**Hand-over note: visit to a garden-machine retailer**

The customer sells to owners of hilly gardens with trees and house walls. They won't bury a boundary wire, and their present machines get stuck. They want a robotic lawn mower that finds its own way.

What it has to do:
- Mow 2,000 m² on one charge: 8 hours at an average draw of 57 W. Recharge within 4 hours.
- Cut at least 200 mm wide. Cutting height adjustable by the machine itself, from 35 mm or lower to 90 mm or higher.
- Work on slopes of 30°, up and down.
- Keep all wheels on the ground with a 30 mm root under any one of them.
- Turn without tearing the turf.
- Live outdoors and be hosed down: IP66.
- Meet IEC 60335-2-107. The blades must stop within 2 seconds when someone lifts the mower or presses stop, and it must notice what it runs into.

What it has to fit:
- The customer's charging station stays. Its bay takes a machine 760 mm long, 540 mm wide and 340 mm high.
- The station charges a 21.6 V lithium pack at 6 A through two spring fingers. They stand 120 mm apart between centres, 134 mm above the ground, and reach up to 50 mm in past the machine's nose.
- One person carries it to the car: 24 kg at most.

Business:
- 20,000 a year.
- Factory cost no more than €850, electronics included.
- The maker builds garden machines. Its toolroom accepts one side action per mould at most. The line works with screwdrivers and presses, and nobody there shims or fits parts by hand.

## Design

**What the slope and the roots ask**

The pieces add up to 20.9 kg, or 205 N. I estimate the centre of mass 145 mm ahead of the rear axle and 127 mm high, on a wheelbase of 362 mm. A 30° slope pulls with 205 × sin 30° = 103 N. Mowing 2,000 m² in 8 h means 250 m²/h. With 220 mm strips overlapping by a fifth, that is 0.39 m/s.

**Layout and mechanisms**

1. **All four wheels drive.** Facing downhill, the rear wheels carry only 70 N, so rear drive alone would need a grip of 103 / 70 = 1.5 to hold back. Grass doesn't give that. Four driven wheels need tan 30° = 0.58.

2. **Steered front wheels.** Four fixed wheels would drag sideways in every turn and tear the turf. Castors roll cleanly but can't drive or brake. Each front wheel therefore steers by ±90°. Turning about the middle of the rear axle takes atan(362 / 120) = 72°.

3. **Large wheels behind, small ones ahead.** The rear tyres are 206 mm across and the front ones 130 mm. Fork, beam and steering gears stand above the front wheels, with the hood and the lidar over them. Front wheels of 206 mm would lift that stack by 76 mm, and the lidar's top from 301 to 377 mm, too high for the station.

4. **The front axle rocks.** On a rigid chassis, a root under one wheel lifts another. Four sprung wheels would cost four sets of links. One die-cast beam on a 12 mm pin does the job: 30 mm across a 280 mm track is 6.2°, or 7.2° with both wheels turned across, and it rocks ±8°. If one front wheel hangs free, the other carries 205 × 145 / 362 = 82 N at 140 mm, or 11.5 N m. The rubber stop, 35 mm out, takes 330 N.

5. **Direct-drive hub motors.** Geared motors would be smaller, but add four gearboxes to seal. Sharing the pull by wheel load, each rear wheel needs 82 / 2 × 0.103 = 4.2 N m uphill, against 6 rated. Each front wheel needs 62 / 2 × 0.065 = 2.0 N m downhill, which is its rating; the peak is 4. The rear stators are 110 × 22 mm, the front ones 74 × 22 mm. At 45 rpm the rear wheels give 0.49 m/s.

6. **One axle for all four hubs.** The cost aim decides this: 80,000 identical axles a year, with the same 6001 and 6002 bearings and seals. A wave washer preloads each pair, so nobody shims.

7. **Steering by worm gearmotors.** The worm holds the angle without a brake. It gives 1.8 N m, and gears of 26 and 39 teeth raise that to 2.7, or about 2.5 after losses. A blocked wheel resists with roughly 41 N × 0.8 × 20 mm = 0.7 N m, plus the twist of its tread. If one front wheel wedges while the others push, it sees (205 − 41) × 0.8 = 131 N. That is 21 N m at the foot of the steering bearing, 160 mm up, and 51 MPa in the 17 mm hollow spindle.

8. **The sealed tub is the chassis.** A steel frame with separate sealed boxes needs more parts and more seals. One PC-ABS tub carries the boards, pivot, cutter and rear wheels. Its lid squeezes a 3 mm silicone cord to 2.3 mm under 14 screws.

9. **The battery hangs low between the rear wheels.** 8 h at 57 W take 456 Wh. With 21 Ah the pack would hold 21.6 × 21 = 454 Wh, with no reserve. Brackets, blade guard, grip and main board leave its box no room to grow, so it has denser cells in the same case: 21.6 V × 22.5 Ah = 486 Wh. The box comes off from below, without opening the lid.

10. **The cutter lifts and floats.** Raising the whole chassis would move the wheels too. Instead the motor's cup slides on two 8 mm rods, from a 30 to a 100 mm cut. It only rests on the lift nut, so obstacles can push it up. The Tr8 × 2 screw has a slope of 2 / (π × 7) = 0.09, below the friction of brass on steel, so it holds by itself. A rubber bellows seals the moving gap.

11. **Pivoting blades, driven directly.** A 135 W motor turns the disc at 3,000 rpm. Each 2.6 g blade pulls outward with about 23 N, and folds back when it strikes something. A comb guard surrounds the tips.

12. **Noticing people and things.**
   - The bumper moves 15 mm on two springs. Magnets leave their Hall sensors within 3.5 mm, at about 50 N.
   - Each rear wheel's bracket drops 12° when the mower is lifted, and that trips the cutter.
   - The stop button is a hinged flap with two magnets, read through the closed lid. Either one trips latches that work without the controller.

13. **Lidar and camera.** Satellite positioning fades beside walls and under trees, where lidar has most to see. The lidar stands highest. Two nickel-plated contacts, 62 × 19 mm, sit above the bumper and 37 mm behind the nose.

**Leads that cross moving joints**

- Wheel leads leave through the hollow axles. The front ones go on up the hollow spindles.
- Loops over the beam allow for its rock. The cutter's lead arches over and follows the lift.
- Split grommets close on the leads after the plugs have passed.

**Making 20,000 a year**

- Covers, tub, lid, battery box, rims, carriage, guard and disc: injection moulded, with draft. Only the tub needs a slide, for the pivot's and fascia screws' holes.
- Hub shells, hub covers, beam and forks: die-cast A380, machined only at seats, faces and threads. The fork's die has one slide, for the spindle's bore.
- Axles, spindles and pivot pin: stainless bar, turned and ground.
- Lift bridge, motor plate, keepers and clamp: stamped from galvanised strip. Rear brackets: stamped S235, plated after their pins are welded on.
- Tyres and bellows: moulded rubber. Steering and lift gears: moulded acetal. Steering pinions: sintered stainless steel.
- Bought: motors' active parts, gearmotors, cutter motor, battery, lidar, camera, display, bearings and seals.

**Assembly and service**

1. Inserts, vent and loudspeaker go into the tub, then bellows, lift and cutter.
2. Bumper and fascia go on the nose.
3. The beam, built aside with its steering, is set on the tub's keel from above and pinned. The front wheels follow.
4. Rear wheels go in with their brackets, and keepers bolt them up.
5. Boards, leads, seal and lid.
6. Lidar, stop button, skirts and shell.
7. Battery and blade disc go in last from below, and come off first in service.

**Check against the brief**

- Size: met, 684 × 487 × 301 mm as drawn.
- Mass: 20.9 kg before cables; 3.1 kg is left for them, the brakes and the front lift sensors, so the 24 kg aren't shown until these are added up. A bar under the tail is the grip.
- 2,000 m², 8 h, 57 W: speed suffices, and a new pack holds 486 Wh for the 456 Wh needed. Ageing will use up that reserve of 30 Wh, or 6%, and then the 8 h are missed. Recharging in 4 h at 6 A allows 24 Ah at most, or 518 Wh when new; if that doesn't last long enough, the draw must fall; for how many seasons the 8 h must hold is to be asked of the customer. Consumption in real grass is to be tested.
- Recharge: 22.5 Ah / 6 A = 3.75 h; the slower end of charging is to be tested.
- Cut: met, 220 mm wide, 30 to 100 mm high.
- 30° slope: driving up it, torque is met: at 24 kg the rear wheels need 4.8 of their 6 N m, which leaves 1.2 for rolling resistance. Backing up it, rolling resistance takes the front wheels over their 2 N m rating. Driving down it at 24 kg, with cables and brakes, they may need 2.3 N m, again over the rating: they need stronger motors, or the rear wheels must hold back more than their share, within their grip. The motors' heating is to be tested. Grip on wet grass is to be tested. Standing still on the slope is missed, for want of a parking brake.
- 30 mm root: met, with 7.2° of the 8° used at worst.
- Turf: no wheel has to slide sideways; to be tested.
- IP66, IEC 60335-2-107 and the 2 s blade stop: to be tested; lifted by the nose alone, the blade stop is missed.
- Noticing what it runs into: met at the nose, from about 72 mm above the ground up to the bumper's top at 119 mm. Below, above and behind that there is no bumper, only the reading of the motors' currents, which is to be tested.
- Station: met, contacts 120 mm apart at 134 mm height.
- No buried wire: lidar and camera are fitted; navigation is to be tested.
- €850: not costed; parts and labour have to be priced before release. Shared axles and bearings and self-locking drives serve it; the wheel brakes will add to it.
- One side action, no hand fitting: met. Gluing, potting and welding go beyond the line's screwdrivers and presses; the maker has yet to say whether it adds stations for them or buys those units in.

Known weak spots:
- There is no parking brake. After a stop the mower creeps on a steep slope, and with a dead battery it rolls. Each hub needs a brake that springs shut at a stop or when the battery fails, yet takes current only to switch, as the pack spares just 30 Wh / 8 h = 3.8 W. At 24 kg it has to hold over 4.2 × 24 / 20.9 = 4.8 N m behind and 2.0 × 24 / 20.9 = 2.3 N m in front; its room and current are to be worked out.
- With one front wheel hanging, I expect the keel to give about 1° beyond the rock range. The steered tyres' clearance at that angle has to be worked out.
- Lifted by the nose alone, the rear wheels don't drop. Only the tilt sensor then stops the blades, and it has to allow a 30° slope first. The front wheels need lift sensors that trip the cutter when both hang free, yet stay quiet on a 30° climb; their place and the travel that they read are to be worked out.
- Pushed hard against an obstacle, the cutter tilts by an estimated 1.4°; whether it can jam on its rods needs working out too.
- The hood's rear ridge, at 296 mm, hides the ground behind from the lidar. The controller therefore stops the blades before the mower backs, and ends the move after 1 m, enough to leave the station's 760 mm bay; the mower then has to drive forwards before it backs again. At 0.39 m/s this also keeps the front motors' overload uphill to 1 / 0.39 = 2.6 s.

Release waits until the brakes and the front lift sensors are in and tested; neither is in the model that follows. The backing rule and the pack have to be tested before it too.

design.py (build123d, millimetres) builds the pieces and their assembly, and ends with product, the parts list, where each made piece names the folder of its shop programs. Its other words: bodies: what moves as one, the first standing still; joins: how the copies of a body hold; joints: a tree, each at 0 in the pose drawn; after: joints that move first; holds_by: the pair that keeps a setting, or hand, or load; stops: copies that meet at the end of a range; couples: gears, screws, belts and cables; rolls: how it runs on the floor; springs: their two ends; cables: drawn only; order: each copy with the way it comes from, and how far; show: about six seconds of the product at work; along: threaded on before the wire is fixed; slings: cloth or cord fast to two bodies; yearly: how many are made in a year; spec: the ratings, loads, sizes and flows of such a product; turn: leaves its place by turning; drives: what moves each axis; tools: tool points with their payload; unit: two parts of one bought reducer or screw. Part 1 of 4:

FILE: design.py
"""All-wheel-drive robotic lawn mower. x to its left, y rearward, z up; the origin is on the ground under the rear axle."""
import math
from collections import Counter
from functools import cache

from build123d import *


WALL = 3  # of the mouldings
DRAFT, PIN_DRAFT = 1, 0.55
SEAM = 0.6  # between covers
UP = (Align.CENTER, Align.CENTER, Align.MIN)
DOWN = (Align.CENTER, Align.CENTER, Align.MAX)
SIDES = (1, -1)  # left, right
BOSS, PILOT, CLEAR = 8.4, 3.35, 4.6  # for 4.2 thread-forming screws
SMALL_BOSS, SMALL_PILOT, FILLED_PILOT, SMALL_CLEAR = 6, 2.3, 2.5, 3.3  # for 2.9 ones; glass-filled plastic takes the wider pilot
M4_CLEAR, M5_CLEAR, M4_INSERT, M5_INSERT = 4.5, 5.5, (5.6, 6), (6.4, 8)  # hole and length of the heat-set inserts, whose knurls are 6.3 and 7.1
MAGNET_D, MAGNET_T, MAGNET_GLUED, MAGNET_PRESSED = 6, 3, 6.1, 5.91  # with its two kinds of pocket
BEARING_FIT, SHAFT_FIT, SLIP_FIT = 0.02, 0.01, 0.012  # bores are under size (N6), spindles over size (k6) and axles under size (g6) by this


def both(*spots):
    """The spots and their twins on the right side."""
    return [(side * x, *rest) for x, *rest in spots for side in SIDES]


def around(half):
    """A whole outline from its left half."""
    return [*half, *[(-x, *rest) for x, *rest in reversed(half) if x]]


def polar(radius, angle):
    return radius * math.cos(math.radians(angle)), radius * math.sin(math.radians(angle))


def lean(height, draft=DRAFT):
    return height * math.tan(math.radians(draft))


def circle_of(radius, count, first=0):
    return [polar(radius, first + 360 * k / count) for k in range(count)]


def shifted(origin, spots):
    return [(origin[0] + x, origin[1] + y) for x, y in spots]


# Body. Each row runs across the left half: centre line, the crown's edge, inner crease, shoulder crease (upper and lower edge).
HOOD = [
    [(0, -506, 195), (66, -503.3, 195), (80, -502, 195), (88, -501, 195), (93, -501, 190)],  # nose
    [(0, -462, 215), (84, -455, 208), (101, -452, 205), (133, -456, 207), (138, -459, 203)],
    [(0, -408, 237), (96, -401, 223), (114, -398, 217), (174, -402, 219), (179, -405, 214)],
    [(0, -350, 257), (104, -339.5, 238.5), (124, -335, 230), (213, -340, 233), (218, -341, 228)],  # shoulder
    [(0, -293, 272), (112, -285.5, 252.5), (135, -282, 238), (201, -285, 240), (206, -286, 235)],
    [(0, -235, 281), (114, -236, 265), (139, -236, 247), (183, -228, 248), (190, -230, 242)],  # waist
    [(0, -150, 286), (95, -150, 279), (120, -150, 262), (152, -140, 261), (168, -148, 246)],
    [(0, -65, 286), (72, -63, 284), (98, -62, 274), (120, -58, 273), (148, -64, 257)],
    [(0, 24, 285), (54, 24, 284.5), (76, 24, 282), (88, 24, 282), (130, 22, 265)],
    [(0, 54, 291), (48, 55.5, 289), (66, 57, 287), (75, 58, 286), (122, 62, 269)],
    [(0, 94, 296), (45, 98, 293), (62, 102, 290), (72, 104, 288), (112, 112, 277)],  # ridge
    [(0, 160, 205), (48, 160, 204.5), (65, 160, 204), (80, 159, 203), (118, 156, 198)],  # tail
]
HOOD_CREASES = (0, 3, 5, 8, 9, 10, 11)
WAIST = 5  # the row where the fender begins
FENDER = [  # from the shoulder outward, two points in the valley and the two edges of the fender's bevel
    [(192, -188, 213), (205, -143, 213), (228, -118, 230), (235, -110, 222)],
    [(181, -130, 224), (203, -103, 228), (229, -87, 245), (236, -81, 236)],
    [(165, -60, 233), (199, -52, 235), (230, -46, 251), (237, -43, 242)],
    [(152, 14, 241), (194, 4, 240), (232, 0, 257), (238.5, 1, 248)],
    [(146, 52, 244), (191, 33, 242), (232, 25, 259), (239, 25, 250)],
    [(140, 96, 249), (188, 66, 245), (233, 55, 261), (239.5, 53, 252)],  # peak
    [(158, 148, 190), (197, 139, 186), (234, 129, 191), (240.5, 124, 185)],
]
FENDER_FRONT = [
    [(192, -229, 180), (195, -190, 165), (209, -154, 170), (231, -133, 185), (237.5, -125, 182)],
    [(194, -229, 112), (198, -193, 105), (214, -161, 108), (235.5, -142.5, 118), (240, -137, 117)],
]
FOOT = 40  # the walls lean out to this height
FOOT_NOSE = [(0, -512), (91, -510), (110, -509), (135, -507)]
FOOT_SIDE = [(158, -506), (192, -470), (216, -412), (226, -342), (213, -285), (196, -229)]
FOOT_FENDER = [(201, -195), (218, -165), (238, -147.5), (242, -142.5)]
FOOT_ARCH = [(242.5, -100), (243.5, -50), (244, 1), (244, 27), (244, 56), (244, 128)]  # the fender's end leans out, not in
FOOT_TAIL = [(0, 166), (50, 166), (67, 166), (83, 165), (122, 162), (161, 154), (200, 144), (238, 134)]
REAR_R, ARCH_R = 103, 117
RIM = [(-530, 179), (-503, 179), (-490, 176), (-455, 178), (-346, 192), (-285, 192), (-216, 193, 12), (-166, 167, 12), (-157, 113)]  # lower edge of the shell, (y, z)
FENDER_END, TAIL_RIM = 68, 128
PANEL = [(0, -396), (70, -390, 6), (124, -297, 20), (135, -245, 40), (116, -150), (95, -62), (72, 20, 5)]
COWL = [(27, -374, 10), (63, -308, 22), (34, -254, 24)]
LIDAR_Y, LIDAR_FOOT, LIDAR_RING, LIDAR_TOP, LIDAR_COLLAR, LIDAR_DOME = -300, 253, 283, 301, 53, 45
STOP_Y, STOP_TOP = -34, 292
STOP, STOP_FIELD = [(42, STOP_Y - 21, 26), (59, STOP_Y + 6, 12), (50, STOP_Y + 19, 9)], (92, 22, 10, (0, STOP_Y + 1))  # outline, and the sunk field in its top
SHELL_WALL, COVER_WALL = 3.5, 2.4

# Skirts: rows from the top down, columns from the nose to the wheel arch.
SKIRT = [
    [(87, -500, 204), (136, -458, 204), (180, -405, 204), (218, -341, 204), (206, -286, 204), (190, -230, 204), (192, -188, 204), (208, -147, 204), (235, -127, 204), (236, -96, 204)],
    [(124, -503, 126), (167, -464, 126), (198, -409, 126), (221, -341, 126), (208, -286, 126), (193, -229, 126), (196, -192, 126), (213, -158, 126), (238, -140, 126), (239, -100, 126)],
    [(138, -504, 98), (178, -466, 98), (204, -410, 98), (222, -341, 98), (214, -286, 98), (211, -229, 98), (213, -194, 98), (223, -163, 98), (239, -142, 98), (240, -100, 98)],
    [(160, -506, 36), (194, -470, 36), (216, -412, 36), (224, -342, 36), (216, -286, 36), (213, -229, 36), (216, -195, 36), (226, -166, 36), (240, -146, 36), (242, -102, 36)],
]
SKIRT_CREASES = (0, 3, 5, 8, 9)
SKIRT_EDGE = [(-492, 182), (-467, 121), (-412, 114), (-335, 107), (-298, 109), (-298, 61), (-212, 54), (-204, 49), (-172, 49), (-166, 55), (-118, 57)]  # (y, z)
INTAKE, INTAKE_FLOOR = [(-228, 199), (-217, 159, 7), (-180, 159, 7), (-172, 199)], 178  # the pocket under the waist
TUCK, TUCK_FLOOR = [(-301, 112, 2), (-301, 30), (-254, 30), (-254, 112, 12)], 194  # the pocket into which the bumper's wing swings

# Bumper: rows are the top carried on inward, the crease and the foot.
BUMPER = [
    [(0, -450, 139), (121, -456, 135), (142, -452, 135), (154, -436, 134), (174, -400, 133), (202, -342, 125), (184, -270, 128)],
    [(0, -520, 103), (152, -501, 101), (177, -486, 100), (195, -461, 99), (215, -408, 95), (229, -342, 86), (219, -270, 90)],
    [(0, -522, 30), (153, -504, 30), (180, -489, 30), (198, -463, 30), (218, -409, 30), (231, -342, 30), (221, -270, 30)],
]
BUMPER_TOP = 119
BUMPER_EDGE = [(-530, 74), (-500, 69), (-470, 63), (-405, 46), (-318, 34, 25), (-281, 60), (-285, 150), (-530, 150)]  # (y, z)
BULKHEAD, BUMPER_TRAVEL, BUMPER_LUG, BUMPER_RIBS = -448, 15, 100, (25.6, 34.4, 68, 86, 120)  # it rests with a lug on the fascia, and ends with its ribs on the keel
BUMPER_YAW = round(math.degrees(BUMPER_TRAVEL / (BUMPER_LUG + BUMPER_RIBS[-1])), 1)  # with one side at rest and the other at its end
SHELF_END, BUMPER_PIVOT, SLEEVE = BULKHEAD - BUMPER_TRAVEL, (0, -459), (4.3, 8, 3.5)
BUMPER_INSIDE = [(0, -451), (12, -451, 4), (12, SHELF_END, 3), (132, SHELF_END, 20), (166, -446, 30), (197, -408, 60), (216, -342, 40), (208, -280), (208, -250)]
BUMPER_SPRINGS, BUMPER_SPRING_Z, BUMPER_SPRING_D, BUMPER_SPRING_L = both((77, -477)), 122.5, 12, 41
TONGUE_X, TONGUE_W, TONGUE_TOP, TONGUE_END, TONGUE_BRIDGE = 30, 11, 125, -395, -401
BUMPER_MAGNETS = both((TONGUE_X, -435))

# Fascia: (x, z), and depths ahead of the rear axle.
FASCIA = [(160, 120), (160, 126), (112, 169), (99, 184)]
FASCIA_FACE, FASCIA_FLAT, FASCIA_CHEEK = 489, 109, 39  # the cheeks sweep back by this angle
POD, POD_FACE = [(62, 153, 4), (96, 179, 2)], 497
BEZEL, BEZEL_FACE = [(18, 158, 3), (30, 176, 2)], 499
LENS_Z, LENS_D, CAMERA_HOLES, CAMERA_SEAT = 167, 13, 21, 484
LOUVRES = (36, 42, 48, 54)
CONTACT_X, CONTACT_Z, CONTACT_W, CONTACT_H, CONTACT_T, CONTACT_SEAT, CONTACT_STUDS = 60, 134, 62, 19, 1, 483, 36
CONTACT_POSTS = both(*[(CONTACT_X + way * CONTACT_STUDS / 2, CONTACT_Z) for way in SIDES])
FASCIA_SCREWS = both((102, 132), (96, 156))
COWL_RINGS = [(0, 243, 268), (0.3, 253, 278), (10, 262, 281)]  # inset, height at the front and at the rear
COWL_TOP, COWL_CROWN = 282, [(15, -333, 8), (36, -302, 20), (22, -268, 16)]
COWL_SCREWS = both((41, -304)) + [(0, -345)]
PANEL_WINDOW = [(60, -381, 6), (112, -295, 20), (123, -245, 40), (85, -64, 60), (64, 8, 5)]  # in the shell
SPRUE_AT, SPRUE_HOLE = (0, 14), 6  # drilled out, under the top panel
STOP_FOOT, STOP_HINGE, STOP_SWING, TRUNNION_D, CRADLE_X, CRADLE_W = 273, -76, 6, 5, 30, 4  # the stop button is a flap, hinged ahead of it
STOP_STEMS, STEM_D, STOP_LUGS, STOP_SPRINGS = both((34, STOP_Y + 8)), 9, both((30, STOP_Y + 24)), both((12, STOP_Y))
CRADLE_SCREWS, CRADLE_TOP = both((CRADLE_X, STOP_HINGE + 7)), STOP_FOOT + TRUNNION_D / 2 + 0.2
RAIN_AT, RAIN_D, RAIN_PINS, RAIN_TOP = (39, 0), 11, 5, 284

# Hub motors, along z from the joint between shell and side cover
REAR_STATOR, FRONT_STATOR, MAGNET_RING = 110, 74, 6  # the ring's depth with its air gap
STACK, STACK_END, HUB_FLOAT, WAVE_WASHER = 10, 32, 0.2, 0.8  # the wave washer, as fitted, preloads the two bearings
AXLE_STEP = STACK_END + HUB_FLOAT - WAVE_WASHER
SHELL_END, SHELL_LOBES, LOBE_D, LOBE_OUT, LOBE_DRAFT, HUB_SCREWS = 41, 44, 8, 6.5, 0.7, 6
SIDE_COVER, COVER_FLANGE, SPIGOT, SPIGOT_PLAY, HUB_THREAD = 3, 11, 5, 0.03, 11.5
ORING_CORD, ORING_Z, ORING_GROOVE, ORING_DEPTH = 1.5, 2.4, 2.1, 1.15
INNER_BEARING, OUTER_BEARING, HUB_SEAL = (15, 32, 9), (12, 28, 8), (15, 30, 7)  # 6002, 6001
AXLE_END, AXLE_SHOULDER, AXLE_THREAD, AXLE_FLATS, AXLE_BORE, AXLE_COLLAR, STATOR_SEAT, STATOR_FLAT, STATOR_Z = -34.5, -8.5, 12, 10, 6, 19.5, 17, 7.5, 23
LEAD_SLOT, THICK_LEAD, THIN_LEAD, BEND = (13.5, 19.5, 5.5), 4, 3, 3.1  # from, to and width; a lead bends by BEND diameters

# Wheels.
REAR_X, TYRE_W, TYRE_ROOT, RIM_R, LUGS, LUG_W = 187, 52, 93, 85, 20, 9
COVER_R, COVER_EDGE, COVER_CROWN, STAR_TURN = 83, 52.5, 56, -18
STAR, STAR_BEVEL = (80, 0.6, 20, 51.5), (82, 2.5, 36, 57)  # tips, half their angle, waist and height: of the opening, and over its bevel
COVER_SCREWS, RIM_KEYS, TYRE_STRETCH = 76, 12, 1.2
FRONT_Y, FRONT_R, FRONT_W, FRONT_ROOT, FRONT_LUGS, FRONT_COVER = -362, 65, 39, 62, 24, 55  # above the foot

# Front beam and steering, about the front axle's middle
KINGPIN, STEER_RANGE, ROCK_RANGE, PIVOT_Z, PIVOT_D, PIVOT_LUG, PIVOT_GAP = 120, 90, 8, 124, 12, 20, 21.2
PIVOT_BUSH, PIVOT_FACE, PIVOT_CLIP = (12, 14, 9, 20), 22, PIVOT_GAP + 4.7  # bore, outside, length and flange
FORK_UNDER, FORK_TOP, FORK_HEAD, FORK_LEG, FORK_WEB, FORK_WINDOW, FORK_SLOT = 138, 150, 26, 10, 3.5, 127, (11, 17)
FORK_SWING, FORK_SEAT = 21, 6  # the radius that its top may sweep beside the beam, and its thickness under the axle nut
STEER_BEARING, STEER_SEAL, SPINDLE_BORE, SPINDLE_FLAT = (17, 40, 17.5), (20, 40, 7), 10.5, 7  # 3203
TOWER_FOOT, BEARING_Z, BEAM_UNDER, BEAM_SHELF, BEAM_RIM, BEAM_X, BEAM_Y, BEAM_END = 151, 159.5, 138, 169, 179, 98, 43, 37
MODULE, GEAR_TEETH, PINION_TEETH, GEAR_Z, GEAR_W = 1.5, 39, 26, 180, 8
STEER_MOTOR_Y, PLATE_Z, PLATE_T = 17, 175, 2
STEER_MOTOR_X = KINGPIN - math.sqrt((MODULE * (GEAR_TEETH + PINION_TEETH) / 2) ** 2 - STEER_MOTOR_Y ** 2)
GEARBOX_HOLES = [(x, y) for x in (13, -35) for y in (-15, 15)]
PLATE_SCREWS, BEAM_SCREWS = [(46, -14), (78, -22)], both((105, 38), (105, -38)) + [(0, 38), (0, -38)]
BEAM_HOLE = 13, 10  # drilled and tapped
ENCODER_Z, COVER_LOW, COVER_HIGH, COVER_SEAT, GASKET_T = 197, 194, 204.5, 181, 3
SHOULDER_HOLE, PINION_HUB, PINION_TOP = 5.3, 12, 14.2
COVER_HOLE, COVER_EAR = 5.8, 9.6  # ISO 273 coarse for the screws' shoulders of 5, and the rim round it at the corners
COVER_BEVEL, HUMP_END, HUMP_RIDGE, HUMP_SLOPE = (12, 3), KINGPIN + 6, 113, 26  # the cover's ends fall away under the shell: the bevel's width and height, and the slope from the ridge's end
BEAM_LEADS = [(44, -24), (8, 20)]  # wheel lead and steering lead of the left side

# Cutter and lift, about the cutter's axis and at the lowest cut
CUTTER, CUT_WIDTH, CUT_LOW, CUT_HIGH = (0, -180), 220, 30, 100
LIFT = CUT_HIGH - CUT_LOW
BLADE_L, BLADE_W, BLADE_T, BLADE_HOLE, BLADE_HEEL, BLADE_BEVEL = 35, 18, 0.6, 5.2, 10, 20
BLADE_PIVOT = round(math.sqrt(CUT_WIDTH ** 2 - BLADE_W ** 2) / 2 - BLADE_L + BLADE_HEEL, 1)
HUB_WASHER = 5.3, 12, 2
DISC_R, DISC_Z, DISC_TOP, DISC_SCREWS = 96, 33, 36, 14
HUB_FLANGE, HUB_TOP, SET_SCREW_Z = 42, 50, 46
CUP_R, CUP_FLOOR, MOTOR_SCREWS, MOTOR_RING, GUARD_SCREWS = 41, 50, 22, 51, circle_of(33, 6)
GUARD_R, GUARD_T, GUARD_RIM, GUARD_TEETH, SKIDS, SKID_R, SKID_T = 116, 2.4, 38, 30, 11, 138, 2.4
BELLOWS_R, BELLOWS_FLANKS, BELLOWS_WALL, BELLOWS_LIP, LIP_T, LIP_GAP = (44, 51), 9, 1, 37.5, 2, 1.6  # both its flanges are squeezed to the gap
WELL_R, CLAMP_Z, CLAMP_T, CLAMP_SCREWS = 61, 138, 2, circle_of(66, 6)
WELL_TOP, GUARD_TOP = CLAMP_Z - LIP_GAP, CUP_FLOOR - LIP_GAP
RODS, ROD_D, ROD_FOOT, EAR_Z, LINEAR_BUSH = both((62, 32)), 8, 126, 142, (8, 15, 24)
BUSH_SEAT, ROD_HOLE = 15.05, (12, 9)  # the hole is drilled and tapped so deep
LEAD_SCREW, LEAD, JOURNAL, ARM_Z, NUT_HOLES = (0, 72), 2, 6, 158, 8  # Tr8 x 2
ARMS = [*[(at, 26, 23, 17) for at in RODS], (LEAD_SCREW, 30, 27, 27)]  # the carriage's: end, width, and the spacing of their two ribs at the cup and at the end
ARM_RIB_T, ARM_RIB_Z, CUP_COLLAR_R = 2.4, EAR_Z + 0.5, 43.2  # the ribs stand on a collar round the cup's mouth
NUT_ROD, NUT_ROD_D, NUT_ROD_FOOT, NUT_ROD_L = (NUT_HOLES, LEAD_SCREW[1]), 3, 127, 117  # through a hole of the nut's flange, which it keeps from turning
BRIDGE_Z = EAR_Z + LINEAR_BUSH[2] + LIFT
BRIDGE_T, BRIDGE_X, BRIDGE_FOOT, BRIDGE_SPAN, BRIDGE_SEAT = 2.5, 84, 104, (20, 94), 143
BRIDGE_SCREWS = both((96, 30), (96, 84))
LIFT_TEETH, LIFT_GEAR_Z = 24, BRIDGE_Z + 9
LIFT_MOTOR, LIFT_MOTOR_BOSS = (MODULE * LIFT_TEETH, LEAD_SCREW[1]), 12.3
LIFT_MOTOR_HOLES = shifted((LIFT_MOTOR[0] + 7, LIFT_MOTOR[1]), circle_of(15.5, 6))
HOME_MAGNET = (-32, LEAD_SCREW[1])

# Chassis
TUB_X, TUB_FRONT, TUB_REAR, TUB_CORNER, DECK, TUB_RIM, FLANGE, FLANGE_Z = 145, -302, 126, 30, 122, 170, 13, 165
FLOOR = DECK + WALL
BAY_Y, BAY_W, BAY_L, BAY_UNDER, BAY_EARS, BAY_WINDOW = 10, 206, 116, 50, 116, (76, 40, 5, (0, 38))
BATTERY, BATTERY_VOLTS, BATTERY_Z, PAD_T = (192, 102, 76), 21.6, 56, 4.2
BATTERY_TOP, PAD_X, BAY_SCREWS = BATTERY_Z + BATTERY[2], 45, both(*[(x, BAY_Y + way * 66) for x in (30, 82) for way in SIDES])
SEAL_D, SEAL_GAP, SEAL_GROOVE = 3, 2.3, 3.7
LID_Z, BAY_RIM = TUB_RIM + SEAL_GAP, DECK - SEAL_GAP
LID_SCREWS = both((58, TUB_FRONT - 8.5), *[(TUB_X + 8.5, y) for y in (-264, -176, -88, 0, 88)], (52, TUB_REAR + 8.5))
POSTS = both((168, -246, 225), (168, 62, 223), (60, -434, 200))  # x, y and top
SKIRT_LUGS = [(165, -282, 148), (165, -197, 148), (119, -443, 142)]
KEEL_Z, KEEL_UNDER, KEEL_X, KEEL_RIBS, NOSE, NOSE_X, BULKHEAD_X, BULKHEAD_TOP = 116, 92, 44, (18, 42), -467, 125, (85, 110), 164
GRIP_W, GRIP_D, GRIP_Y = 124, 22, 112  # the bar under the tail by which it is carried
ROCK_STOP_X, ROCK_STOP_D, ROCK_STOP_T, ROCK_SQUEEZE = 35, 16, 3, 0.4  # the rubber lies flat on the beam, and is squeezed so much at the end of the rock
ROCK_STOP_Z = PIVOT_Z + (BEAM_UNDER - PIVOT_Z - ROCK_STOP_T + ROCK_SQUEEZE) / math.cos(math.radians(ROCK_RANGE)) - lean(ROCK_STOP_X, ROCK_RANGE)
RELIEF_X, RELIEF_TURN, RELIEF_LEAN = 55, 9, 35  # the tub's lower front corners are bevelled from here outward, for the steered tyres
GROMMET, SPEAKER_AT, SPEAKER, VENT_AT = 16, (108, -222), (36, 5.5), (-124, -222)
LID_LOW, LID_MID, LID_HIGH = 196, 250, 263
LID_MID_PLAN, LID_HIGH_PLAN = (96, -262, 16), (64, -230, -84)  # half width, front and rear
THICK_LEADS = {"lidar": 0, "camera": -22, "left steering": 66, "right steering": -66, "left front": 88, "right front": -88}  # where they pass the lid
THIN_LEADS = {"charge plus": 44, "charge minus": -44, "left bumper": 110, "right bumper": -110}
LID_LEADS = THICK_LEADS | THIN_LEADS
LID_LEAD_Y, DISPLAY_Y, LIDAR_PLATE_T, LIDAR_PLATE_SCREWS, LIDAR_SCREWS = -279, -124, LIDAR_FOOT - LID_MID, both((26, -246)), circle_of(20, 4, 45)
DISPLAY_LEAD = (30, DISPLAY_Y - 25)
STEM_SEAT = LID_MID - 1  # the stop button's stems land here
STEM_END = STOP_FOOT - (STOP_FOOT - STEM_SEAT - polar(STOP_STEMS[0][1] + STEM_D / 2 - STOP_HINGE, STOP_SWING)[1]) / math.cos(math.radians(STOP_SWING))

# Rear axles' brackets: each swings on a pin, and drops on to its keepers when the mower is lifted
BRACKET_T, BRACKET_W, BRACKET_IN, BRACKET_TOP, BRACKET_FOOT, BRACKET_CHAMFER, BRACKET_CORNER = 4, 72, 109, DECK - 1, 17, 18, 5
BRACKET_DRAIN, BRACKET_PADS, REAR_LEAD = (10, (152, 0)), (14, 30), (129, 80)
SWING_X, SWING_D, SWING_L, SWING_BUSH, DROP = 113, 8, 96, (8, 10, 10, 15), 12
SWING_Z, SWING_Y = BRACKET_TOP - BRACKET_T - SWING_D / 2, BRACKET_W / 2 + 1.2  # the bushes' flanges lie on the tub at this y
KEEPER_Z, KEEPER_T, KEEPER_HOLES = SWING_Z - SWING_BUSH[1] / 2, 3, [(SWING_X, 57), (129, 44)]
KEEPER_BOLTS = both(*[(x, way * y) for x, y in KEEPER_HOLES for way in SIDES])
KEEPER_END = SWING_X + (SWING_Z - KEEPER_Z + SWING_D / 2 / math.cos(math.radians(DROP))) / math.tan(math.radians(DROP))
DROP_MAGNETS = both((136.5, 0))

# Boards: middle, height of the underside, size and holes
BOARD_T, BOARD_CORNER = 1.6, 3
MAIN_AT, MAIN_SIZE, MAIN_HOLES = (0, 14, 150), (226, 170), both(*[(108, y) for y in (-78, -26, 26, 78)]) + [(0, -78), (0, 78)]
NAV_AT, NAV_SIZE, NAV_HOLES = (0, -263, 144), (170, 62), both((79, 25), (79, -25), (35, -25))
MAIN_PLUGS = {"battery": (22, 76), "battery sense": (-30, 78), "charge": (84, -78), "link": (-104, -62), "cutter": (-52, -74), "lift": (54, -78), "home": (-14, -78), "rain": (-14, 78),
              "left bumper": (103, -64), "right bumper": (-82, -78), "left drop": (100, 35), "right drop": (-100, 35), "cutter heat": (-68, -78),
              "left stop": (28, -78), "right stop": (-28, -78), "left steering": (106, -42), "right steering": (-106, -42), "left front": (100, 0), "right front": (-100, 0), "left rear": (100, 52), "right rear": (-100, 52)}
NAV_PLUGS = {"lidar": (0, -16), "camera": (-20, -16), "link": (-66, 25), "display": (46, 24), "speaker": (64, 24), "antenna": (-76, 6), "wifi": (35, -4)}
HALL_PLUG, ENCODER_PLUGS = 16, {"steering": (-27, 0), "motor": (-36, 0)}
HALL_SIZE, HALL_HOLES, HALL_MIDDLE = (30, 20), both((11, 0)), 6
ENCODER_SIZE, ENCODER_MIDDLE, ENCODER_HOLES = (52, 40), -16, GEARBOX_HOLES[2:]
HOME_HALL = (*shifted(CUTTER, [HOME_MAGNET])[0], 137)
BUMPER_HALLS = [(x, y - 2, TONGUE_TOP + 1) for x, y in BUMPER_MAGNETS]  # the magnets leave them within 3.5 of the bumper's travel
STOP_HALLS = [(x, y - 2.4, STEM_SEAT - 6.5) for x, y in STOP_STEMS]  # by their upper faces; the magnets come from 11.3 to 6.2
DROP_HALLS = [(x, y, BRACKET_TOP + MAGNET_T + 8.8) for x, y in DROP_MAGNETS]  # face down; the magnets, backed by steel, go from 8 to 13

# Bought parts
WORM_BOX, WORM_END, WORM_CAN, WORM_SHAFT = (58, 40, 33), 18, (31.5, 52), (8, 15, 12)  # shaft: diameter, length, length of the flat
SPUR_BOX, SPUR_CAN, SPUR_OFF, SPUR_SHAFT, SPUR_ENCODER = (37, 24), (34.5, 30.8), 7, (6, 21, 12), 13
CUTTER_MOTOR, CUTTER_SHAFT, CUTTER_COLLAR, CUTTER_FACE = (57, 85), 8, 12, CUP_FLOOR + WALL
LEAD_NUT = 22, 3.5, 10.2, 15  # flange, its thickness, body, length
LEAD_D, LEAD_FOOT, LEAD_BUSH = 8, ARM_Z - WALL - LEAD_NUT[3], (6, 8, 6, 12)
STANDOFF, STANDOFF_STUD = ENCODER_Z - PLATE_Z - PLATE_T, 6
CAMERA_FLANGE, CAMERA_BODY = (50, 16, 2), (32, 16, 14)
DISPLAY, PLUG_THREAD = (96, 70, 16), (12, 1.5)
KEYS, KEY_PAD = both((7, 19), (21, 19)), (10, 5)  # on the display
COMPUTER, COMPUTER_AT, HEAT_SINK = (55, 40, 4.7), (0, 9), 16  # on the navigation board
ANTENNA, ANTENNA_AT = (20, 70, 1), (-118, -232)
WIFI_ANTENNA, WIFI_AT = (10, 40, 1), (118, -232)
CUTTER_LEAD, CLIP_LEAD, CLIP_T, TERMINAL_L, TERMINAL_T = 5, (-12, 3.7), 2, 11, 0.8
TERMINAL_SEAT = CONTACT_SEAT - COVER_WALL - 2.4  # on the first nut
STOP_SPRING, STOP_SPRING_L, BUMPER_WIRE = (13, 0.9), STOP_TOP - COVER_WALL - LID_MID, 1.4
SOCKETS, SOCKETS_Y, BLADE_INSERT = (72, 14, 12), 27, (8, 7.1, 0.8)  # on the battery, facing rearward; the insert's length and its head

# Cable heights, names of bought units, and ways.
LANE_Z, LOOP_Z = 180, 222  # inside the tub, and over the front beam
WORM_MOTOR = "DC motor with self-locking worm gear, 24 V 0.6 A, 30 rpm, 1.8 N m, 8 mm D shaft"
SPUR_MOTOR = "DC motor with spur gear and encoder, 24 V 0.4 A, 100 rpm, 0.35 N m, 6 mm D shaft"
BLADE_MOTOR = "brushless motor 57 mm, 24 V 135 W 3000 rpm, Hall sensors, thermistor, sealed shaft"
SCREW_SET = "lead screw Tr8 x 2 with flanged nut, ends turned to 6"
LEFT, RIGHT, BEHIND, AHEAD, ABOVE, BELOW = (1, 0, 0), (-1, 0, 0), (0, 1, 0), (0, -1, 0), (0, 0, 1), (0, 0, -1)


def level(z):
    return Plane.XY.offset(z)


def outline(points):
    """A face from corners (u, v) or (u, v, radius)."""
    with BuildSketch(mode=Mode.PRIVATE) as sketch:
        with BuildLine():
            Polyline(*[p[:2] for p in points], close=True)
        make_face()
        for u, v, radius in (p for p in points if len(p) > 2):
            fillet(sketch.vertices().sort_by_distance((u, v, 0))[0], radius)
    return upright(sketch.sketch.face())


def upright(face):
    return face if face.normal_at().Z > 0 else -face


def oblong(width, length, radius, at=(0, 0)):
    return outline([(at[0] + i * width / 2, at[1] + j * length / 2, radius) for i, j in ((-1, -1), (1, -1), (1, 1), (-1, 1))])


def grown(face, by):
    return upright(Face(face.outer_wire().offset_2d(by))) if by else face


def half(points):
    """Half of a round piece's section, from corners (radius, z) or (radius, z, fillet)."""
    return Plane.XZ * outline(points)


def prism(face, start, end, draft=0, plane=Plane.XY):
    """The face drawn from start to end along the plane's normal; it narrows by the draft on its way."""
    section, way = plane.offset(start) * (face if end > start else -face), plane.z_dir * (end - start)
    return Solid.extrude_taper(section, way, draft) if draft else Solid.extrude(section, way)


def peg(d, start, end, at=(0, 0), draft=DRAFT, plane=Plane.XY):
    """A round boss or cored hole, d across at its free end."""
    tip, root = d / 2, d / 2 + lean(abs(end - start), draft)
    base = Plane(plane.from_local_coords((*at, start)), plane.x_dir, plane.z_dir * (1 if end > start else -1))
    return Solid.make_cone(root, tip, abs(end - start), base) if draft else Solid.make_cylinder(tip, abs(end - start), base)


def hole(d, start, end, at=(0, 0), plane=Plane.XY):
    return peg(d, start, end, at, 0, plane)


def cored(d, mouth, floor, at=(0, 0), plane=Plane.XY):
    """A moulded hole, d across at its mouth."""
    return peg(d - 2 * lean(abs(floor - mouth), PIN_DRAFT), mouth, floor, at, PIN_DRAFT, plane)


def rib(a, b, start, end, thick=1.6, draft=0.6):
    """A rib from a to b that stands on the height start, and is thick at its free edge."""
    run, middle, grow = Vector(*b) - Vector(*a), (Vector(*a) + Vector(*b)) / 2, 2 * lean(abs(end - start), draft)
    foot = Pos(middle) * Rot(Z=math.degrees(math.atan2(run.Y, run.X))) * Face.make_rect(run.length + grow, thick + grow)
    return prism(foot, start, end, draft)


def gusset(a, b, start, end, thick=1.6):
    """A rib that stands on the height start, reaches the height end at a, and runs out toward b."""
    run = Vector(*b) - Vector(*a)
    side = outline([(-1, start), (run.length, start), (run.length, start + math.copysign(2, end - start)), (3, end), (-1, end)])
    return rib(a, b, start, end, thick) & prism(side, -thick, thick, plane=Plane((*a, 0), run, run.cross(Vector(0, 0, 1))))


def poles(points):
    """Control points of the line, parabola or cubic through two, three or four points."""
    if len(points) == 3:
        a, m, b = points
        return [a, m * 2 - (a + b) / 2, b]
    if len(points) == 4:
        a, b, c, d = points
        return [a, (a * -5 + b * 18 - c * 9 + d * 2) / 6, (a * 2 - b * 9 + c * 18 - d * 5) / 6, d]
    return list(points)


def patch(grid):
    rows = [poles([Vector(p) for p in row]) for row in grid]
    return Face.make_bezier_surface([list(row) for row in zip(*[poles(column) for column in zip(*rows)])])


def patches(net, rows, columns):
    """The net of points, divided at the rows and columns where it has creases."""
    return [[tuple(row[c:d + 1]) for row in net[a:b + 1]] for a, b in zip(rows, rows[1:]) for c, d in zip(columns, columns[1:])]


def twin(grids):
    return [[tuple((-x, y, z) for x, y, z in row) for row in grid] for grid in grids]


def skin(grids, depth, pull, base):
    """The solid behind a surface of patches, lying depth under it and closed by a flat base, seen against the pull."""
    pull, normals = Vector(pull), {}
    for grid in grids:
        face = patch(grid)
        way = 1 if face.normal_at(0.5, 0.5).dot(pull) > 0 else -1
        for i, row in enumerate(grid):
            for j, point in enumerate(row):
                normals.setdefault(point, []).append(face.normal_at(i / (len(grid) - 1), j / (len(row) - 1)) * way)
    moved = {}
    for point, ways in normals.items():
        shift = Vector()
        for _ in range(12):  # the mitre between the patches that meet here
            shift += sum((n * (depth - n.dot(shift)) for n in ways), Vector()) / len(ways)
        moved[point] = Vector(point) - shift
    foot = lambda p: p - pull * (p.dot(pull) - base)
    borders = Counter(min(line, line[::-1]) for grid in grids for line in (grid[0], grid[-1], *list(zip(*grid))[::len(grid[0]) - 1]))
    free = [[moved[p] for p in line] for line, count in borders.items() if count == 1]
    faces = [patch([[moved[p] for p in row] for row in grid]) for grid in grids] + [patch([line, [foot(p) for p in line]]) for line in free]
    body = Solid(Shell([*faces, Face(Wire.combine([Edge.make_bezier(*poles([foot(p) for p in line])) for line in free])[0])]))
    return body if body.volume > 0 else Solid(body.wrapped.Reversed())


def across(row):
    """The first two points of a row, carried over the centre line."""
    return (-row[1][0], *row[1][1:]), *row[:2]


@cache
def body_skin(depth):
    foot = lambda spots: [(x, y, FOOT) for x, y in spots]
    down = lambda tops, spots: [[tuple(round(a + (b - a) * k / 3, 3) for a, b in zip(top, low)) for top, low in zip(tops, foot(spots))] for k in range(4)]
    shoulder = [row[-1] for row in HOOD]
    valley = [[edge, *row] for edge, row in zip(shoulder[WAIST:], FENDER)]
    front = [valley[0], *FENDER_FRONT, foot([FOOT_SIDE[-1], *FOOT_FENDER])]
    nose, tail = down(HOOD[0], [*FOOT_NOSE, FOOT_SIDE[0]]), down(HOOD[-1] + FENDER[-1], [*FOOT_TAIL, FOOT_ARCH[-1]])
    flank = [[*row, waist[0]] for row, waist in zip(down(shoulder[:WAIST], FOOT_SIDE), front)]
    arch = [[crease[-1], *row] for crease, row in zip(front, down([row[-1] for row in FENDER[1:]], FOOT_ARCH))]
    creases = [row - WAIST for row in HOOD_CREASES if row >= WAIST]
    left = patches(HOOD, HOOD_CREASES, (1, 2, 3, 4)) + patches(nose, (0, 3), (1, 2, 3, 4)) + patches(tail, (0, 3), (1, 2, 3, 4, 7, 8))
    left += patches(flank, (0, 3), HOOD_CREASES[:3]) + patches(valley, creases, (0, 3, 4)) + patches(front, (0, 3), (0, 3, 4)) + patches(arch, (0, 3), creases)
    middle = patches([across(row) for row in HOOD], HOOD_CREASES, (0, 2)) + [[across(row) for row in end] for end in (nose, tail)]
    return skin(middle + left + twin(left), depth, (0, 0, 1), 0)


@cache
def under_rim(lift=0):
    """All that lies below the shell's lower edge, across the whole width."""
    start = (-math.sqrt(ARCH_R ** 2 - (RIM[-1][1] - REAR_R) ** 2), RIM[-1][1])
    rise = math.radians(3)
    end = (ARCH_R * math.cos(rise), REAR_R + ARCH_R * math.sin(rise))
    edge = outline([(-600, -60), (-600, RIM[0][1]), *RIM[1:], start, end, (ARCH_R + 2, FENDER_END), (129, FENDER_END), (146, TAIL_RIM, 15), (240, TAIL_RIM), (240, -60)])
    arch = Face(Wire([Edge.make_three_point_arc(start, (0, REAR_R + ARCH_R), end), Edge.make_line(end, start)]))
    return Pos(Z=lift) * (prism(edge, -320, 320, plane=Plane.YZ) + prism(upright(arch), -320, 320, plane=Plane.YZ))


def column(points, by=0):
    """All that stands over an outline of the top."""
    return prism(grown(outline(around(points)), by), 200, 330)


def shell_room():
    """What the shell encloses, less its bosses."""
    bosses = [peg(BOSS, top + 21, top, (x, y)) - cored(PILOT, top, top + 14.5, (x, y)) for x, y, top in POSTS]
    return body_skin(SHELL_WALL) - (column(PANEL, SEAM + WALL) - body_skin(COVER_WALL + WALL)) - bosses


def shell_moulding(drilled=True):
    with BuildPart() as shell:
        add(body_skin(0) - under_rim())
        add(shell_room(), mode=Mode.SUBTRACT)
        add(column(PANEL, SEAM) - body_skin(COVER_WALL + 0.1), mode=Mode.SUBTRACT)  # the panel's seat
        add(column(PANEL_WINDOW), mode=Mode.SUBTRACT)
        if drilled:
            add(hole(SPRUE_HOLE, STOP_FOOT, LIDAR_TOP, SPRUE_AT), mode=Mode.SUBTRACT)
    return shell.part


def make_shell():
    return shell_moulding()


def make_top_panel():
    with BuildPart() as panel:
        add(body_skin(0) & column(PANEL))
        add(body_skin(COVER_WALL) - [peg(3, STOP_TOP, STOP_FOOT + 2, at) for at in STOP_LUGS], mode=Mode.SUBTRACT)  # two pins hold the stop button down
        add([column(COWL, 1.5), Pos(Y=0.5) * column(STOP, 1)], mode=Mode.SUBTRACT)
        add(hole(RAIN_D + 2, STOP_FOOT, STOP_TOP, RAIN_AT), mode=Mode.SUBTRACT)
    return panel.part


def cowl_plane(front, rear):
    """The slanted plane with these heights at the cowl's ends."""
    slope = (rear - front) / (COWL[-1][1] - COWL[0][1])
    return Plane((0, 0, front - slope * COWL[0][1]), (1, 0, 0), (0, -slope, 1))


def cowl_body(depth):
    rings = []
    for k, (inset, front, rear) in enumerate(COWL_RINGS):
        drop = depth * (1, 0.5, 0.9)[k]
        plane = cowl_plane(front - drop, rear - drop)
        plan = inset_outline(around(COWL), inset + depth * (1, 1, 0.5)[k])
        rings.append(plane * outline([(x, y / plane.y_dir.Y, radius) for x, y, radius in plan]).outer_wire())
    return Solid.make_loft([*rings, level(COWL_TOP - depth) * outline(inset_outline(around(COWL_CROWN), depth * 0.2)).outer_wire()], ruled=True)


def inset_outline(corners, by):
    """The corners of a convex outline, drawn in."""
    inward = lambda a, b: Vector(a[1] - b[1], b[0] - a[0]).normalized()
    out = []
    for before, here, after in zip([corners[-1], *corners], corners, [*corners[1:], corners[0]]):
        m, n = inward(before, here), inward(here, after)
        shift = (m + n) * (by / (1 + m.dot(n)))
        out.append((here[0] + shift.X, here[1] + shift.Y, max(here[2] - by / 2, 2)))
    return out


def make_lidar_cowl():
    with BuildPart() as cowl:
        add(cowl_body(0))
        add(cowl_body(COVER_WALL) - [peg(SMALL_BOSS, COWL_TOP, LIDAR_FOOT, at) for at in COWL_SCREWS], mode=Mode.SUBTRACT)
        add([peg(SMALL_BOSS, COWL_TOP, LIDAR_FOOT, at) & prism(outline(around(COWL)), LIDAR_FOOT, LIDAR_FOOT + 14) for at in COWL_SCREWS])
        add([cored(SMALL_PILOT, LIDAR_FOOT, LIDAR_FOOT + 17, at) for at in COWL_SCREWS], mode=Mode.SUBTRACT)
        add(hole(LIDAR_COLLAR + 1, COWL_TOP - 8, LIDAR_TOP, (0, LIDAR_Y)), mode=Mode.SUBTRACT)
    return cowl.part


def make_stop_button():
    cap, roof, apron, front = outline(around(STOP)), STOP_TOP - COVER_WALL, CRADLE_X - BOSS / 2 - 0.2, STOP[0][1] + 1.5
    with BuildPart() as button:
        extrude(level(STOP_FOOT) * cap, STOP_TOP - STOP_FOOT, taper=2)
        fillet(button.edges().group_by(Axis.Z)[-1], 5)
        extrude(level(STOP_FOOT) * grown(cap, -2.2), roof - STOP_FOOT, taper=2, mode=Mode.SUBTRACT)
        fillet(button.edges().filter_by_position(Axis.Z, roof - 0.1, roof + 0.1), 2.6)
        extrude(level(STOP_TOP) * oblong(*STOP_FIELD), -0.6, taper=45, mode=Mode.SUBTRACT)
        add([prism(oblong(10, 10, 2, (x, y - 1.5)), STOP_FOOT, STOP_FOOT + 2) for x, y in STOP_LUGS])
        add(prism(outline(around([(apron, STOP_HINGE), (apron, front)])), STOP_FOOT, STOP_FOOT + 2.2))
        add([rib((x, STOP_HINGE), (x, front), STOP_FOOT + 1, STOP_FOOT + 7) for x, in both((6,), (18,))])
        with Locations((0, STOP_HINGE, STOP_FOOT)):
            Cylinder(TRUNNION_D / 2, 2 * (CRADLE_X + 6), rotation=(0, 90, 0))
        add([peg(STEM_D, roof + 1, STEM_END, at, PIN_DRAFT) for at in STOP_STEMS] + [spring_spigot(at, roof, roof - 5) for at in STOP_SPRINGS])
        add([peg(4.4, STEM_END, roof, at, PIN_DRAFT) for at in STOP_STEMS], mode=Mode.SUBTRACT)
        add([hole(MAGNET_GLUED, STEM_END, STEM_END + MAGNET_T, at) for at in STOP_STEMS], mode=Mode.SUBTRACT)
    return button.part


def spring_spigot(at, start, end):
    """A ring that centres one end of a stop spring."""
    d = STOP_SPRING[0] - 2 * STOP_SPRING[1] - 1.4
    return peg(d, start, end, at, 4) - peg(d - 4, end, start, at, 4)


@cache
def skirt_skin(depth):
    """The left skirt as a solid, with its two pockets."""
    pockets = [prism(grown(outline(rim), depth), floor + 40, floor - depth, 3, Plane.YZ) for rim, floor in ((INTAKE, INTAKE_FLOOR), (TUCK, TUCK_FLOOR))]
    return skin(patches(SKIRT, (0, 1, 2, 3), SKIRT_CREASES), depth, (1, 0, 0), 60) - pockets


def skirt_lug(x, y, z):
    """A forked channel that reaches in from the skirt; z is the middle of its web."""
    web, flange = WALL / 2 + lean(58, PIN_DRAFT), lambda way, deep: [(y + way * u, z + v) for u, v in ((9, web), (9, -deep), (6.4, -deep), (6.4, -web))]
    section = outline(flange(1, 11) + flange(-1, 11 if y > FRONT_Y else 6)[::-1])  # in the nose, the fascia passes under the front flange
    tab = prism(section, x + 58, x - 6, PIN_DRAFT, Plane.YZ)
    return (tab - prism(outline([(x - 7, y - 3), (x + 2.4, y - 2.3, 2.2), (x + 2.4, y + 2.3, 2.2), (x - 7, y + 3)]), z - 5, z + 5)) & skirt_skin(1)


def make_left_skirt():
    with BuildPart() as skirt:
        add(skirt_skin(0) & (prism(outline([*SKIRT_EDGE, (-118, 200), (-492, 200)]), 70, 260, plane=Plane.YZ) & under_rim(-SEAM)))
        add(skirt_skin(WALL), mode=Mode.SUBTRACT)
        add([skirt_lug(*lug) for lug in SKIRT_LUGS])
    return skirt.part


def make_right_skirt():
    with BuildPart() as skirt:
        add(make_left_skirt())
        mirror(about=Plane.YZ, mode=Mode.REPLACE)
    return skirt.part


@cache
def bumper_skin(depth):
    left = patches(BUMPER, (0, 1, 2), (1, 3, 5, 6))
    middle = patches([across(row) for row in BUMPER], (0, 1, 2), (0, 2))
    return skin(middle + left + twin(left), depth, (0, 0, 1), 0) - prism(Face.make_rect(600, 1200), BUMPER_TOP - depth, 200)


def bumper_tongue(side):
    """It slides on the keel and under a bridge, with room to swing, and keeps the bumper level."""
    root, inner, outer = SHELF_END - 2, side * (TONGUE_X - TONGUE_W / 2), side * (TONGUE_X + TONGUE_W / 2)
    return outline([(inner, root), (outer, root), (outer, TONGUE_END, 2), (inner, TONGUE_END, 2)])


def spring_seat(x, y, way):
    """A wall with a flat tongue for one end of a bumper spring, which leaves it along way."""
    wall = rib((x - 8, y - way * 1.6), (x + 8, y - way * 1.6), KEEL_Z, BUMPER_SPRING_Z + BUMPER_SPRING_D / 2, WALL)
    return [wall, prism(oblong(BUMPER_SPRING_D - 2 * BUMPER_WIRE - 1.4, 7, 1, (x, y + way * 2)), BUMPER_SPRING_Z - 1.4, BUMPER_SPRING_Z + 1.4, DRAFT)]


def seat_window(x, y, way):
    """The opening under that tongue."""
    return prism(oblong(BUMPER_SPRING_D, 7.2, 0.5, (x, y + way * 3.6)), KEEL_Z - WALL, BUMPER_SPRING_Z - 1.4, PIN_DRAFT)


def make_bumper():
    shelf, back, flank = BUMPER_TOP - WALL, COVER_WALL - FASCIA_FACE + 0.07, TONGUE_W / 2 - 1.1
    with BuildPart() as bumper:
        add(bumper_skin(0) & prism(outline(BUMPER_EDGE), -300, 300, plane=Plane.YZ))
        extrude(level(20) * outline(around(BUMPER_INSIDE)), 130, mode=Mode.SUBTRACT)
        add(bumper_skin(WALL), mode=Mode.SUBTRACT)
        with BuildSketch(level(shelf)):
            with Locations((BUMPER_PIVOT[0], BUMPER_PIVOT[1] - BUMPER_TRAVEL / 2)):
                SlotCenterToCenter(BUMPER_TRAVEL + 1, SLEEVE[1] + 1.2, rotation=90)
            with Locations(*BUMPER_SPRINGS):
                Rectangle(BUMPER_SPRING_D + 1, 30, align=(Align.CENTER, Align.MIN))
        extrude(amount=WALL, mode=Mode.SUBTRACT)
        add([prism(bumper_tongue(side), shelf, BUMPER_TOP) for side in SIDES])
        add([rib((x, BUMPER_SPRINGS[0][1] - WALL), (x, TONGUE_END - 1.5), BUMPER_TOP, TONGUE_TOP, 2) for x, in both((TONGUE_X - flank,), (TONGUE_X + flank,))])
        add([part for x, y in BUMPER_SPRINGS for part in spring_seat(x, y, 1)] + [rib((x, back), (x, back + 10), shelf + 1, TONGUE_TOP, WALL) for x, in both((BUMPER_LUG,))])
        add([rib((side * x, -525), (side * x, SHELF_END - 0.3), BUMPER_TOP, BUMPER_TOP - 29, 1.2) & bumper_skin(1) for x in BUMPER_RIBS for side in SIDES])
        add([peg(MAGNET_D + 3.6, BUMPER_TOP, TONGUE_TOP, at) for at in BUMPER_MAGNETS])
        add([core for at in BUMPER_MAGNETS for core in (hole(MAGNET_PRESSED, TONGUE_TOP - MAGNET_T, TONGUE_TOP, at), cored(4.5, TONGUE_TOP, BUMPER_TOP, at))], mode=Mode.SUBTRACT)
    return bumper.part


def fascia_body(depth):
    """The fascia as a solid that reaches back behind its edges."""
    face, corner = FASCIA_FACE - depth, FASCIA_FLAT - depth * math.tan(math.radians(FASCIA_CHEEK / 2))
    body = prism(outline(around([(corner, -face, 8), (corner + 80, -face + lean(80, FASCIA_CHEEK)), (corner + 80, -400)])), 100, 200)
    body += prism(outline(inset_outline(around(POD), depth * 0.9)), FASCIA_FACE - 4, POD_FACE - depth, 3, Plane.XZ)
    for x, z in both((CONTACT_X, CONTACT_Z)):
        body -= prism(oblong(CONTACT_W + 2 + 2 * depth, CONTACT_H + 2 + 2 * depth, 2 + depth, (x, z)), FASCIA_FACE + 1, CONTACT_SEAT - depth, 3, Plane.XZ)
    return body


def make_fascia():
    behind = FASCIA_FACE - COVER_WALL / 2
    with BuildPart() as fascia:
        add(fascia_body(0) & prism(outline(around(FASCIA)), 430, 510, plane=Plane.XZ))
        add(fascia_body(COVER_WALL), mode=Mode.SUBTRACT)
        extrude(Plane.XZ.offset(POD_FACE) * outline(around(BEZEL)), BEZEL_FACE - POD_FACE - 0.5, taper=20)
        add([peg(M4_INSERT[0] + 3.8, behind, -bulkhead(z, -1), (x, z), PIN_DRAFT, Plane.XZ) for x, z in FASCIA_SCREWS])
        for x, z in FASCIA_SCREWS:
            mouth = -bulkhead(z, -1)
            add([hole(M4_INSERT[0], mouth, mouth + M4_INSERT[1], (x, z), Plane.XZ), cored(M4_INSERT[0], mouth + M4_INSERT[1], FASCIA_FACE - COVER_WALL, (x, z), Plane.XZ)], mode=Mode.SUBTRACT)
        add([peg(SMALL_BOSS, POD_FACE - 1, CAMERA_SEAT, at, plane=Plane.XZ) for at in both((CAMERA_HOLES, LENS_Z))])
        add([cored(SMALL_PILOT, CAMERA_SEAT, POD_FACE - 2, at, Plane.XZ) for at in both((CAMERA_HOLES, LENS_Z))], mode=Mode.SUBTRACT)
        add(peg(LENS_D + 0.4, BEZEL_FACE + 1, FASCIA_FACE, (0, LENS_Z), 3, Plane.XZ), mode=Mode.SUBTRACT)
        with BuildSketch(Plane.XZ.offset(POD_FACE)):
            for x, z in both(*[(x, LENS_Z) for x in LOUVRES]):
                with Locations((x, z)):
                    SlotOverall(15, 2.6, rotation=90 - math.copysign(15, x))
        extrude(amount=-COVER_WALL, mode=Mode.SUBTRACT)
        add([hole(3.4, CONTACT_SEAT - COVER_WALL, CONTACT_SEAT, at, Plane.XZ) for at in CONTACT_POSTS], mode=Mode.SUBTRACT)
    return fascia.part


def make_charging_contact():
    with BuildPart() as contact:
        with BuildSketch():
            RectangleRounded(CONTACT_W, CONTACT_H, 1.5)
            with Locations(*both((CONTACT_STUDS / 2, 0))):
                Circle(1.5, mode=Mode.SUBTRACT)
        extrude(amount=CONTACT_T)
    return contact.part


def shell_bore(stator):
    return stator / 2 + MAGNET_RING


def lobes(stator):
    return circle_of(shell_bore(stator) + LOBE_OUT, HUB_SCREWS, 30)

def lobe_bodies(stator, start=0):
    """The six lobes along a hub shell, for its screws."""
    r, root, foot = LOBE_D / 2 + lean(SHELL_LOBES - start, LOBE_DRAFT), shell_bore(stator) + 1, shell_bore(stator) + LOBE_OUT
    lobe = prism(outline([(root, -r), (foot + r, -r, r - 0.1), (foot + r, r, r - 0.1), (root, r)]), start, SHELL_LOBES, LOBE_DRAFT)
    return [Rot(Z=30 + k * 360 / HUB_SCREWS) * lobe for k in range(HUB_SCREWS)]


def hub_shell(stator, stock=0):
    """The turning cup of a hub motor; with stock, as it is cast."""
    bore, seat, floor = shell_bore(stator), (OUTER_BEARING[1] - BEARING_FIT) / 2, STACK_END + OUTER_BEARING[2] + HUB_FLOAT
    wall = [(bore + 3.7, -stock), (bore + 3, SHELL_END, 3), (seat + 3.3, SHELL_END, 1), (seat + 3, SHELL_LOBES - 0.5, 1), (0, SHELL_LOBES - 0.5), (0, floor + 0.6), (seat - 2.6, floor + 0.6)]
    if stock:
        bores = [(seat - 2.4, floor - stock), (seat - stock - 0.4, floor - stock, 1), (seat - stock, STACK_END), (seat + 3, STACK_END, 1), (seat + 3.4, SHELL_END - 3, 1.5),
                 (bore - 1.8, SHELL_END - 3, 1.5), (bore - 1.5, STACK_END - stock), (bore - stock + 0.2, -stock)]
    else:
        bores = [(seat - 2.4, floor), (seat, floor), (seat, STACK_END + 0.5), (seat + 0.5, STACK_END), (seat + 3, STACK_END, 1), (seat + 3.4, SHELL_END - 3, 1.5),
                 (bore - 1.8, SHELL_END - 3, 1.5), (bore - 1.5, STACK_END), (bore, STACK_END), (bore, 1), (bore + 0.5, 0)]
    with BuildPart() as shell:
        revolve(half(wall + bores))
        add(lobe_bodies(stator, -stock))
        if stock:
            add([peg(2.5, *ends, at, 1.5) for at in lobes(stator) for ends in ((-stock, 7), (SHELL_LOBES, SHELL_LOBES - 7))], mode=Mode.SUBTRACT)
        else:
            add([hole(4, *ends, at) for at in lobes(stator) for ends in ((0, HUB_THREAD), (SHELL_LOBES, SHELL_LOBES - HUB_THREAD))], mode=Mode.SUBTRACT)
            add([hole(3.3, 0, SHELL_LOBES, at) for at in lobes(stator)], mode=Mode.SUBTRACT)
    return shell.part


def hub_cover(stator, stock=0):
    """The inboard cover with its spigot, bearing seat and seal seat; with stock, as it is cast."""
    bore, seat, seal = shell_bore(stator), (INNER_BEARING[1] - BEARING_FIT) / 2, HUB_SEAL[1] / 2
    spigot, step, lip = bore - SPIGOT_PLAY, STACK - INNER_BEARING[2], STACK - INNER_BEARING[2] - HUB_SEAL[2]
    groove, low, high = bore - ORING_DEPTH, ORING_Z - ORING_GROOVE / 2, ORING_Z + ORING_GROOVE / 2
    rim = bore + COVER_FLANGE + stock
    back = [(9, lip), (9, lip - 1.5), (seal + 3, lip - 1.5, 1), (seal + 3.4, -SIDE_COVER, 1), (rim + 0.4 * stock, -SIDE_COVER)]
    web = [(bore - 3.6, SPIGOT, 0.8), (bore - 4, 0, 1), (seat + 3.5, 0, 1.5), (seat + 3, STACK, 0.8)]
    if stock:
        section = [*back[1:], (rim, stock), (spigot + stock + 0.2, stock), (spigot + stock, SPIGOT), *web, (seat - stock, STACK), (seat - stock - 0.4, step + stock),
                   (seal - stock, step + stock), (seal - stock - 0.4, lip + stock), (9, lip + stock)]
    else:
        section = [*back, (rim, 0), (spigot, 0), (spigot, low), (groove, low), (groove, high), (spigot, high), (spigot, SPIGOT - 0.5), (spigot - 0.5, SPIGOT), *web,
                   (seat + 0.5, STACK), (seat, STACK - 0.5), (seat, step), (seal, step), (seal, lip)]
    with BuildPart() as cover:
        revolve(half(section))
        add([peg(M4_CLEAR, 1, -SIDE_COVER, at, 2) for at in lobes(stator)], mode=Mode.SUBTRACT)
    return cover.part


def make_rear_hub_shell():
    return hub_shell(REAR_STATOR)


def make_front_hub_shell():
    return hub_shell(FRONT_STATOR)


def make_rear_hub_cover():
    return hub_cover(REAR_STATOR)


def make_front_hub_cover():
    return hub_cover(FRONT_STATOR)


def axle_profile():
    """(radius, z) from the threaded end to the outboard end."""
    thread, seat, end = AXLE_THREAD / 2, STATOR_SEAT / 2 + 0.015, STACK_END + OUTER_BEARING[2]
    neck, tip = ((bore - SLIP_FIT) / 2 for bore, *_ in (INNER_BEARING, OUTER_BEARING))
    return [(thread - 1, AXLE_END), (thread, AXLE_END + 1), (thread, AXLE_SHOULDER), (neck - 0.5, AXLE_SHOULDER), (neck, AXLE_SHOULDER + 1), (neck, STACK), (AXLE_COLLAR / 2, STACK),
            (AXLE_COLLAR / 2, STATOR_Z), (seat, STATOR_Z), (seat, AXLE_STEP - 0.3), (seat - 0.3, AXLE_STEP), (tip, AXLE_STEP), (tip, end - 0.5), (tip - 0.5, end)]


def lead_slot(play=0):
    """The lead's way into an axle."""
    first, last, width = LEAD_SLOT
    with BuildPart(mode=Mode.PRIVATE) as slot:
        with BuildSketch(Plane.XZ):
            with Locations((0, (first + last) / 2)):
                SlotCenterToCenter(last - first, width - play, rotation=90)
        extrude(amount=-AXLE_COLLAR)
    return slot.part


def make_axle():
    last = LEAD_SLOT[1]
    with BuildPart() as axle:
        revolve(half([(AXLE_BORE / 2, AXLE_END), *axle_profile(), (0, axle_profile()[-1][1]), (0, last + 2.8), (AXLE_BORE / 2, last + 1)]))
        with Locations(*[(0, side * (AXLE_FLATS / 2 + 2), AXLE_SHOULDER) for side in SIDES]):
            Box(AXLE_THREAD, 4, AXLE_SHOULDER - AXLE_END, align=DOWN, mode=Mode.SUBTRACT)
        with Locations((0, STATOR_FLAT + 1, STATOR_Z)):
            Box(STATOR_SEAT, 2, AXLE_STEP - STATOR_Z, align=UP, mode=Mode.SUBTRACT)
        add(lead_slot(), mode=Mode.SUBTRACT)
    return axle.part


def make_lead_potting():
    last, bend, play = LEAD_SLOT[1], BEND * THICK_LEAD, 0.05
    with BuildPart() as potting:
        add([lead_slot(play) & hole(AXLE_COLLAR, STACK, STATOR_Z), hole(AXLE_BORE - play, last - bend, last + 1)])
        add(Solid.make_torus(bend, THICK_LEAD / 2, Plane((0, bend, last - bend), z_dir=(1, 0, 0))), mode=Mode.SUBTRACT)
    return potting.part


def axle_hole():
    """The hole that takes an axle's flats."""
    with BuildSketch(mode=Mode.PRIVATE) as shape:
        Circle(AXLE_THREAD / 2 + 0.1)
        Rectangle(AXLE_THREAD + 1, AXLE_FLATS + 0.1, mode=Mode.INTERSECT)
    return shape.sketch.face()


def stator_unit(d):
    """Wound stator on its spider."""
    r, teeth = d / 2, 27 if d > 100 else 18
    with BuildPart() as stator:
        revolve(half([(STATOR_SEAT / 2, STATOR_Z), (r - 16, STATOR_Z), (r - 16, STACK), (r, STACK), (r, STACK_END), (r - 16, STACK_END), (r - 16, STATOR_Z + 3), (13, STATOR_Z + 3),
                      (13, STACK_END - 1), (STATOR_SEAT / 2, STACK_END - 1)]))
        with Locations((0, STATOR_FLAT + 1.02, STATOR_Z)):
            Box(10, 2, STACK_END - 1 - STATOR_Z, align=UP)  # the bore's flat
        with PolarLocations(r, teeth, 180 / teeth):
            Box(5, 2, 2 * SHELL_END, mode=Mode.SUBTRACT)
        with Locations((0, 0, (STACK + STACK_END) / 2)), PolarLocations(r - 8.5, teeth):
            Box(9, 6.5, STACK_END - STACK + 7)  # the coils
    return stator.part
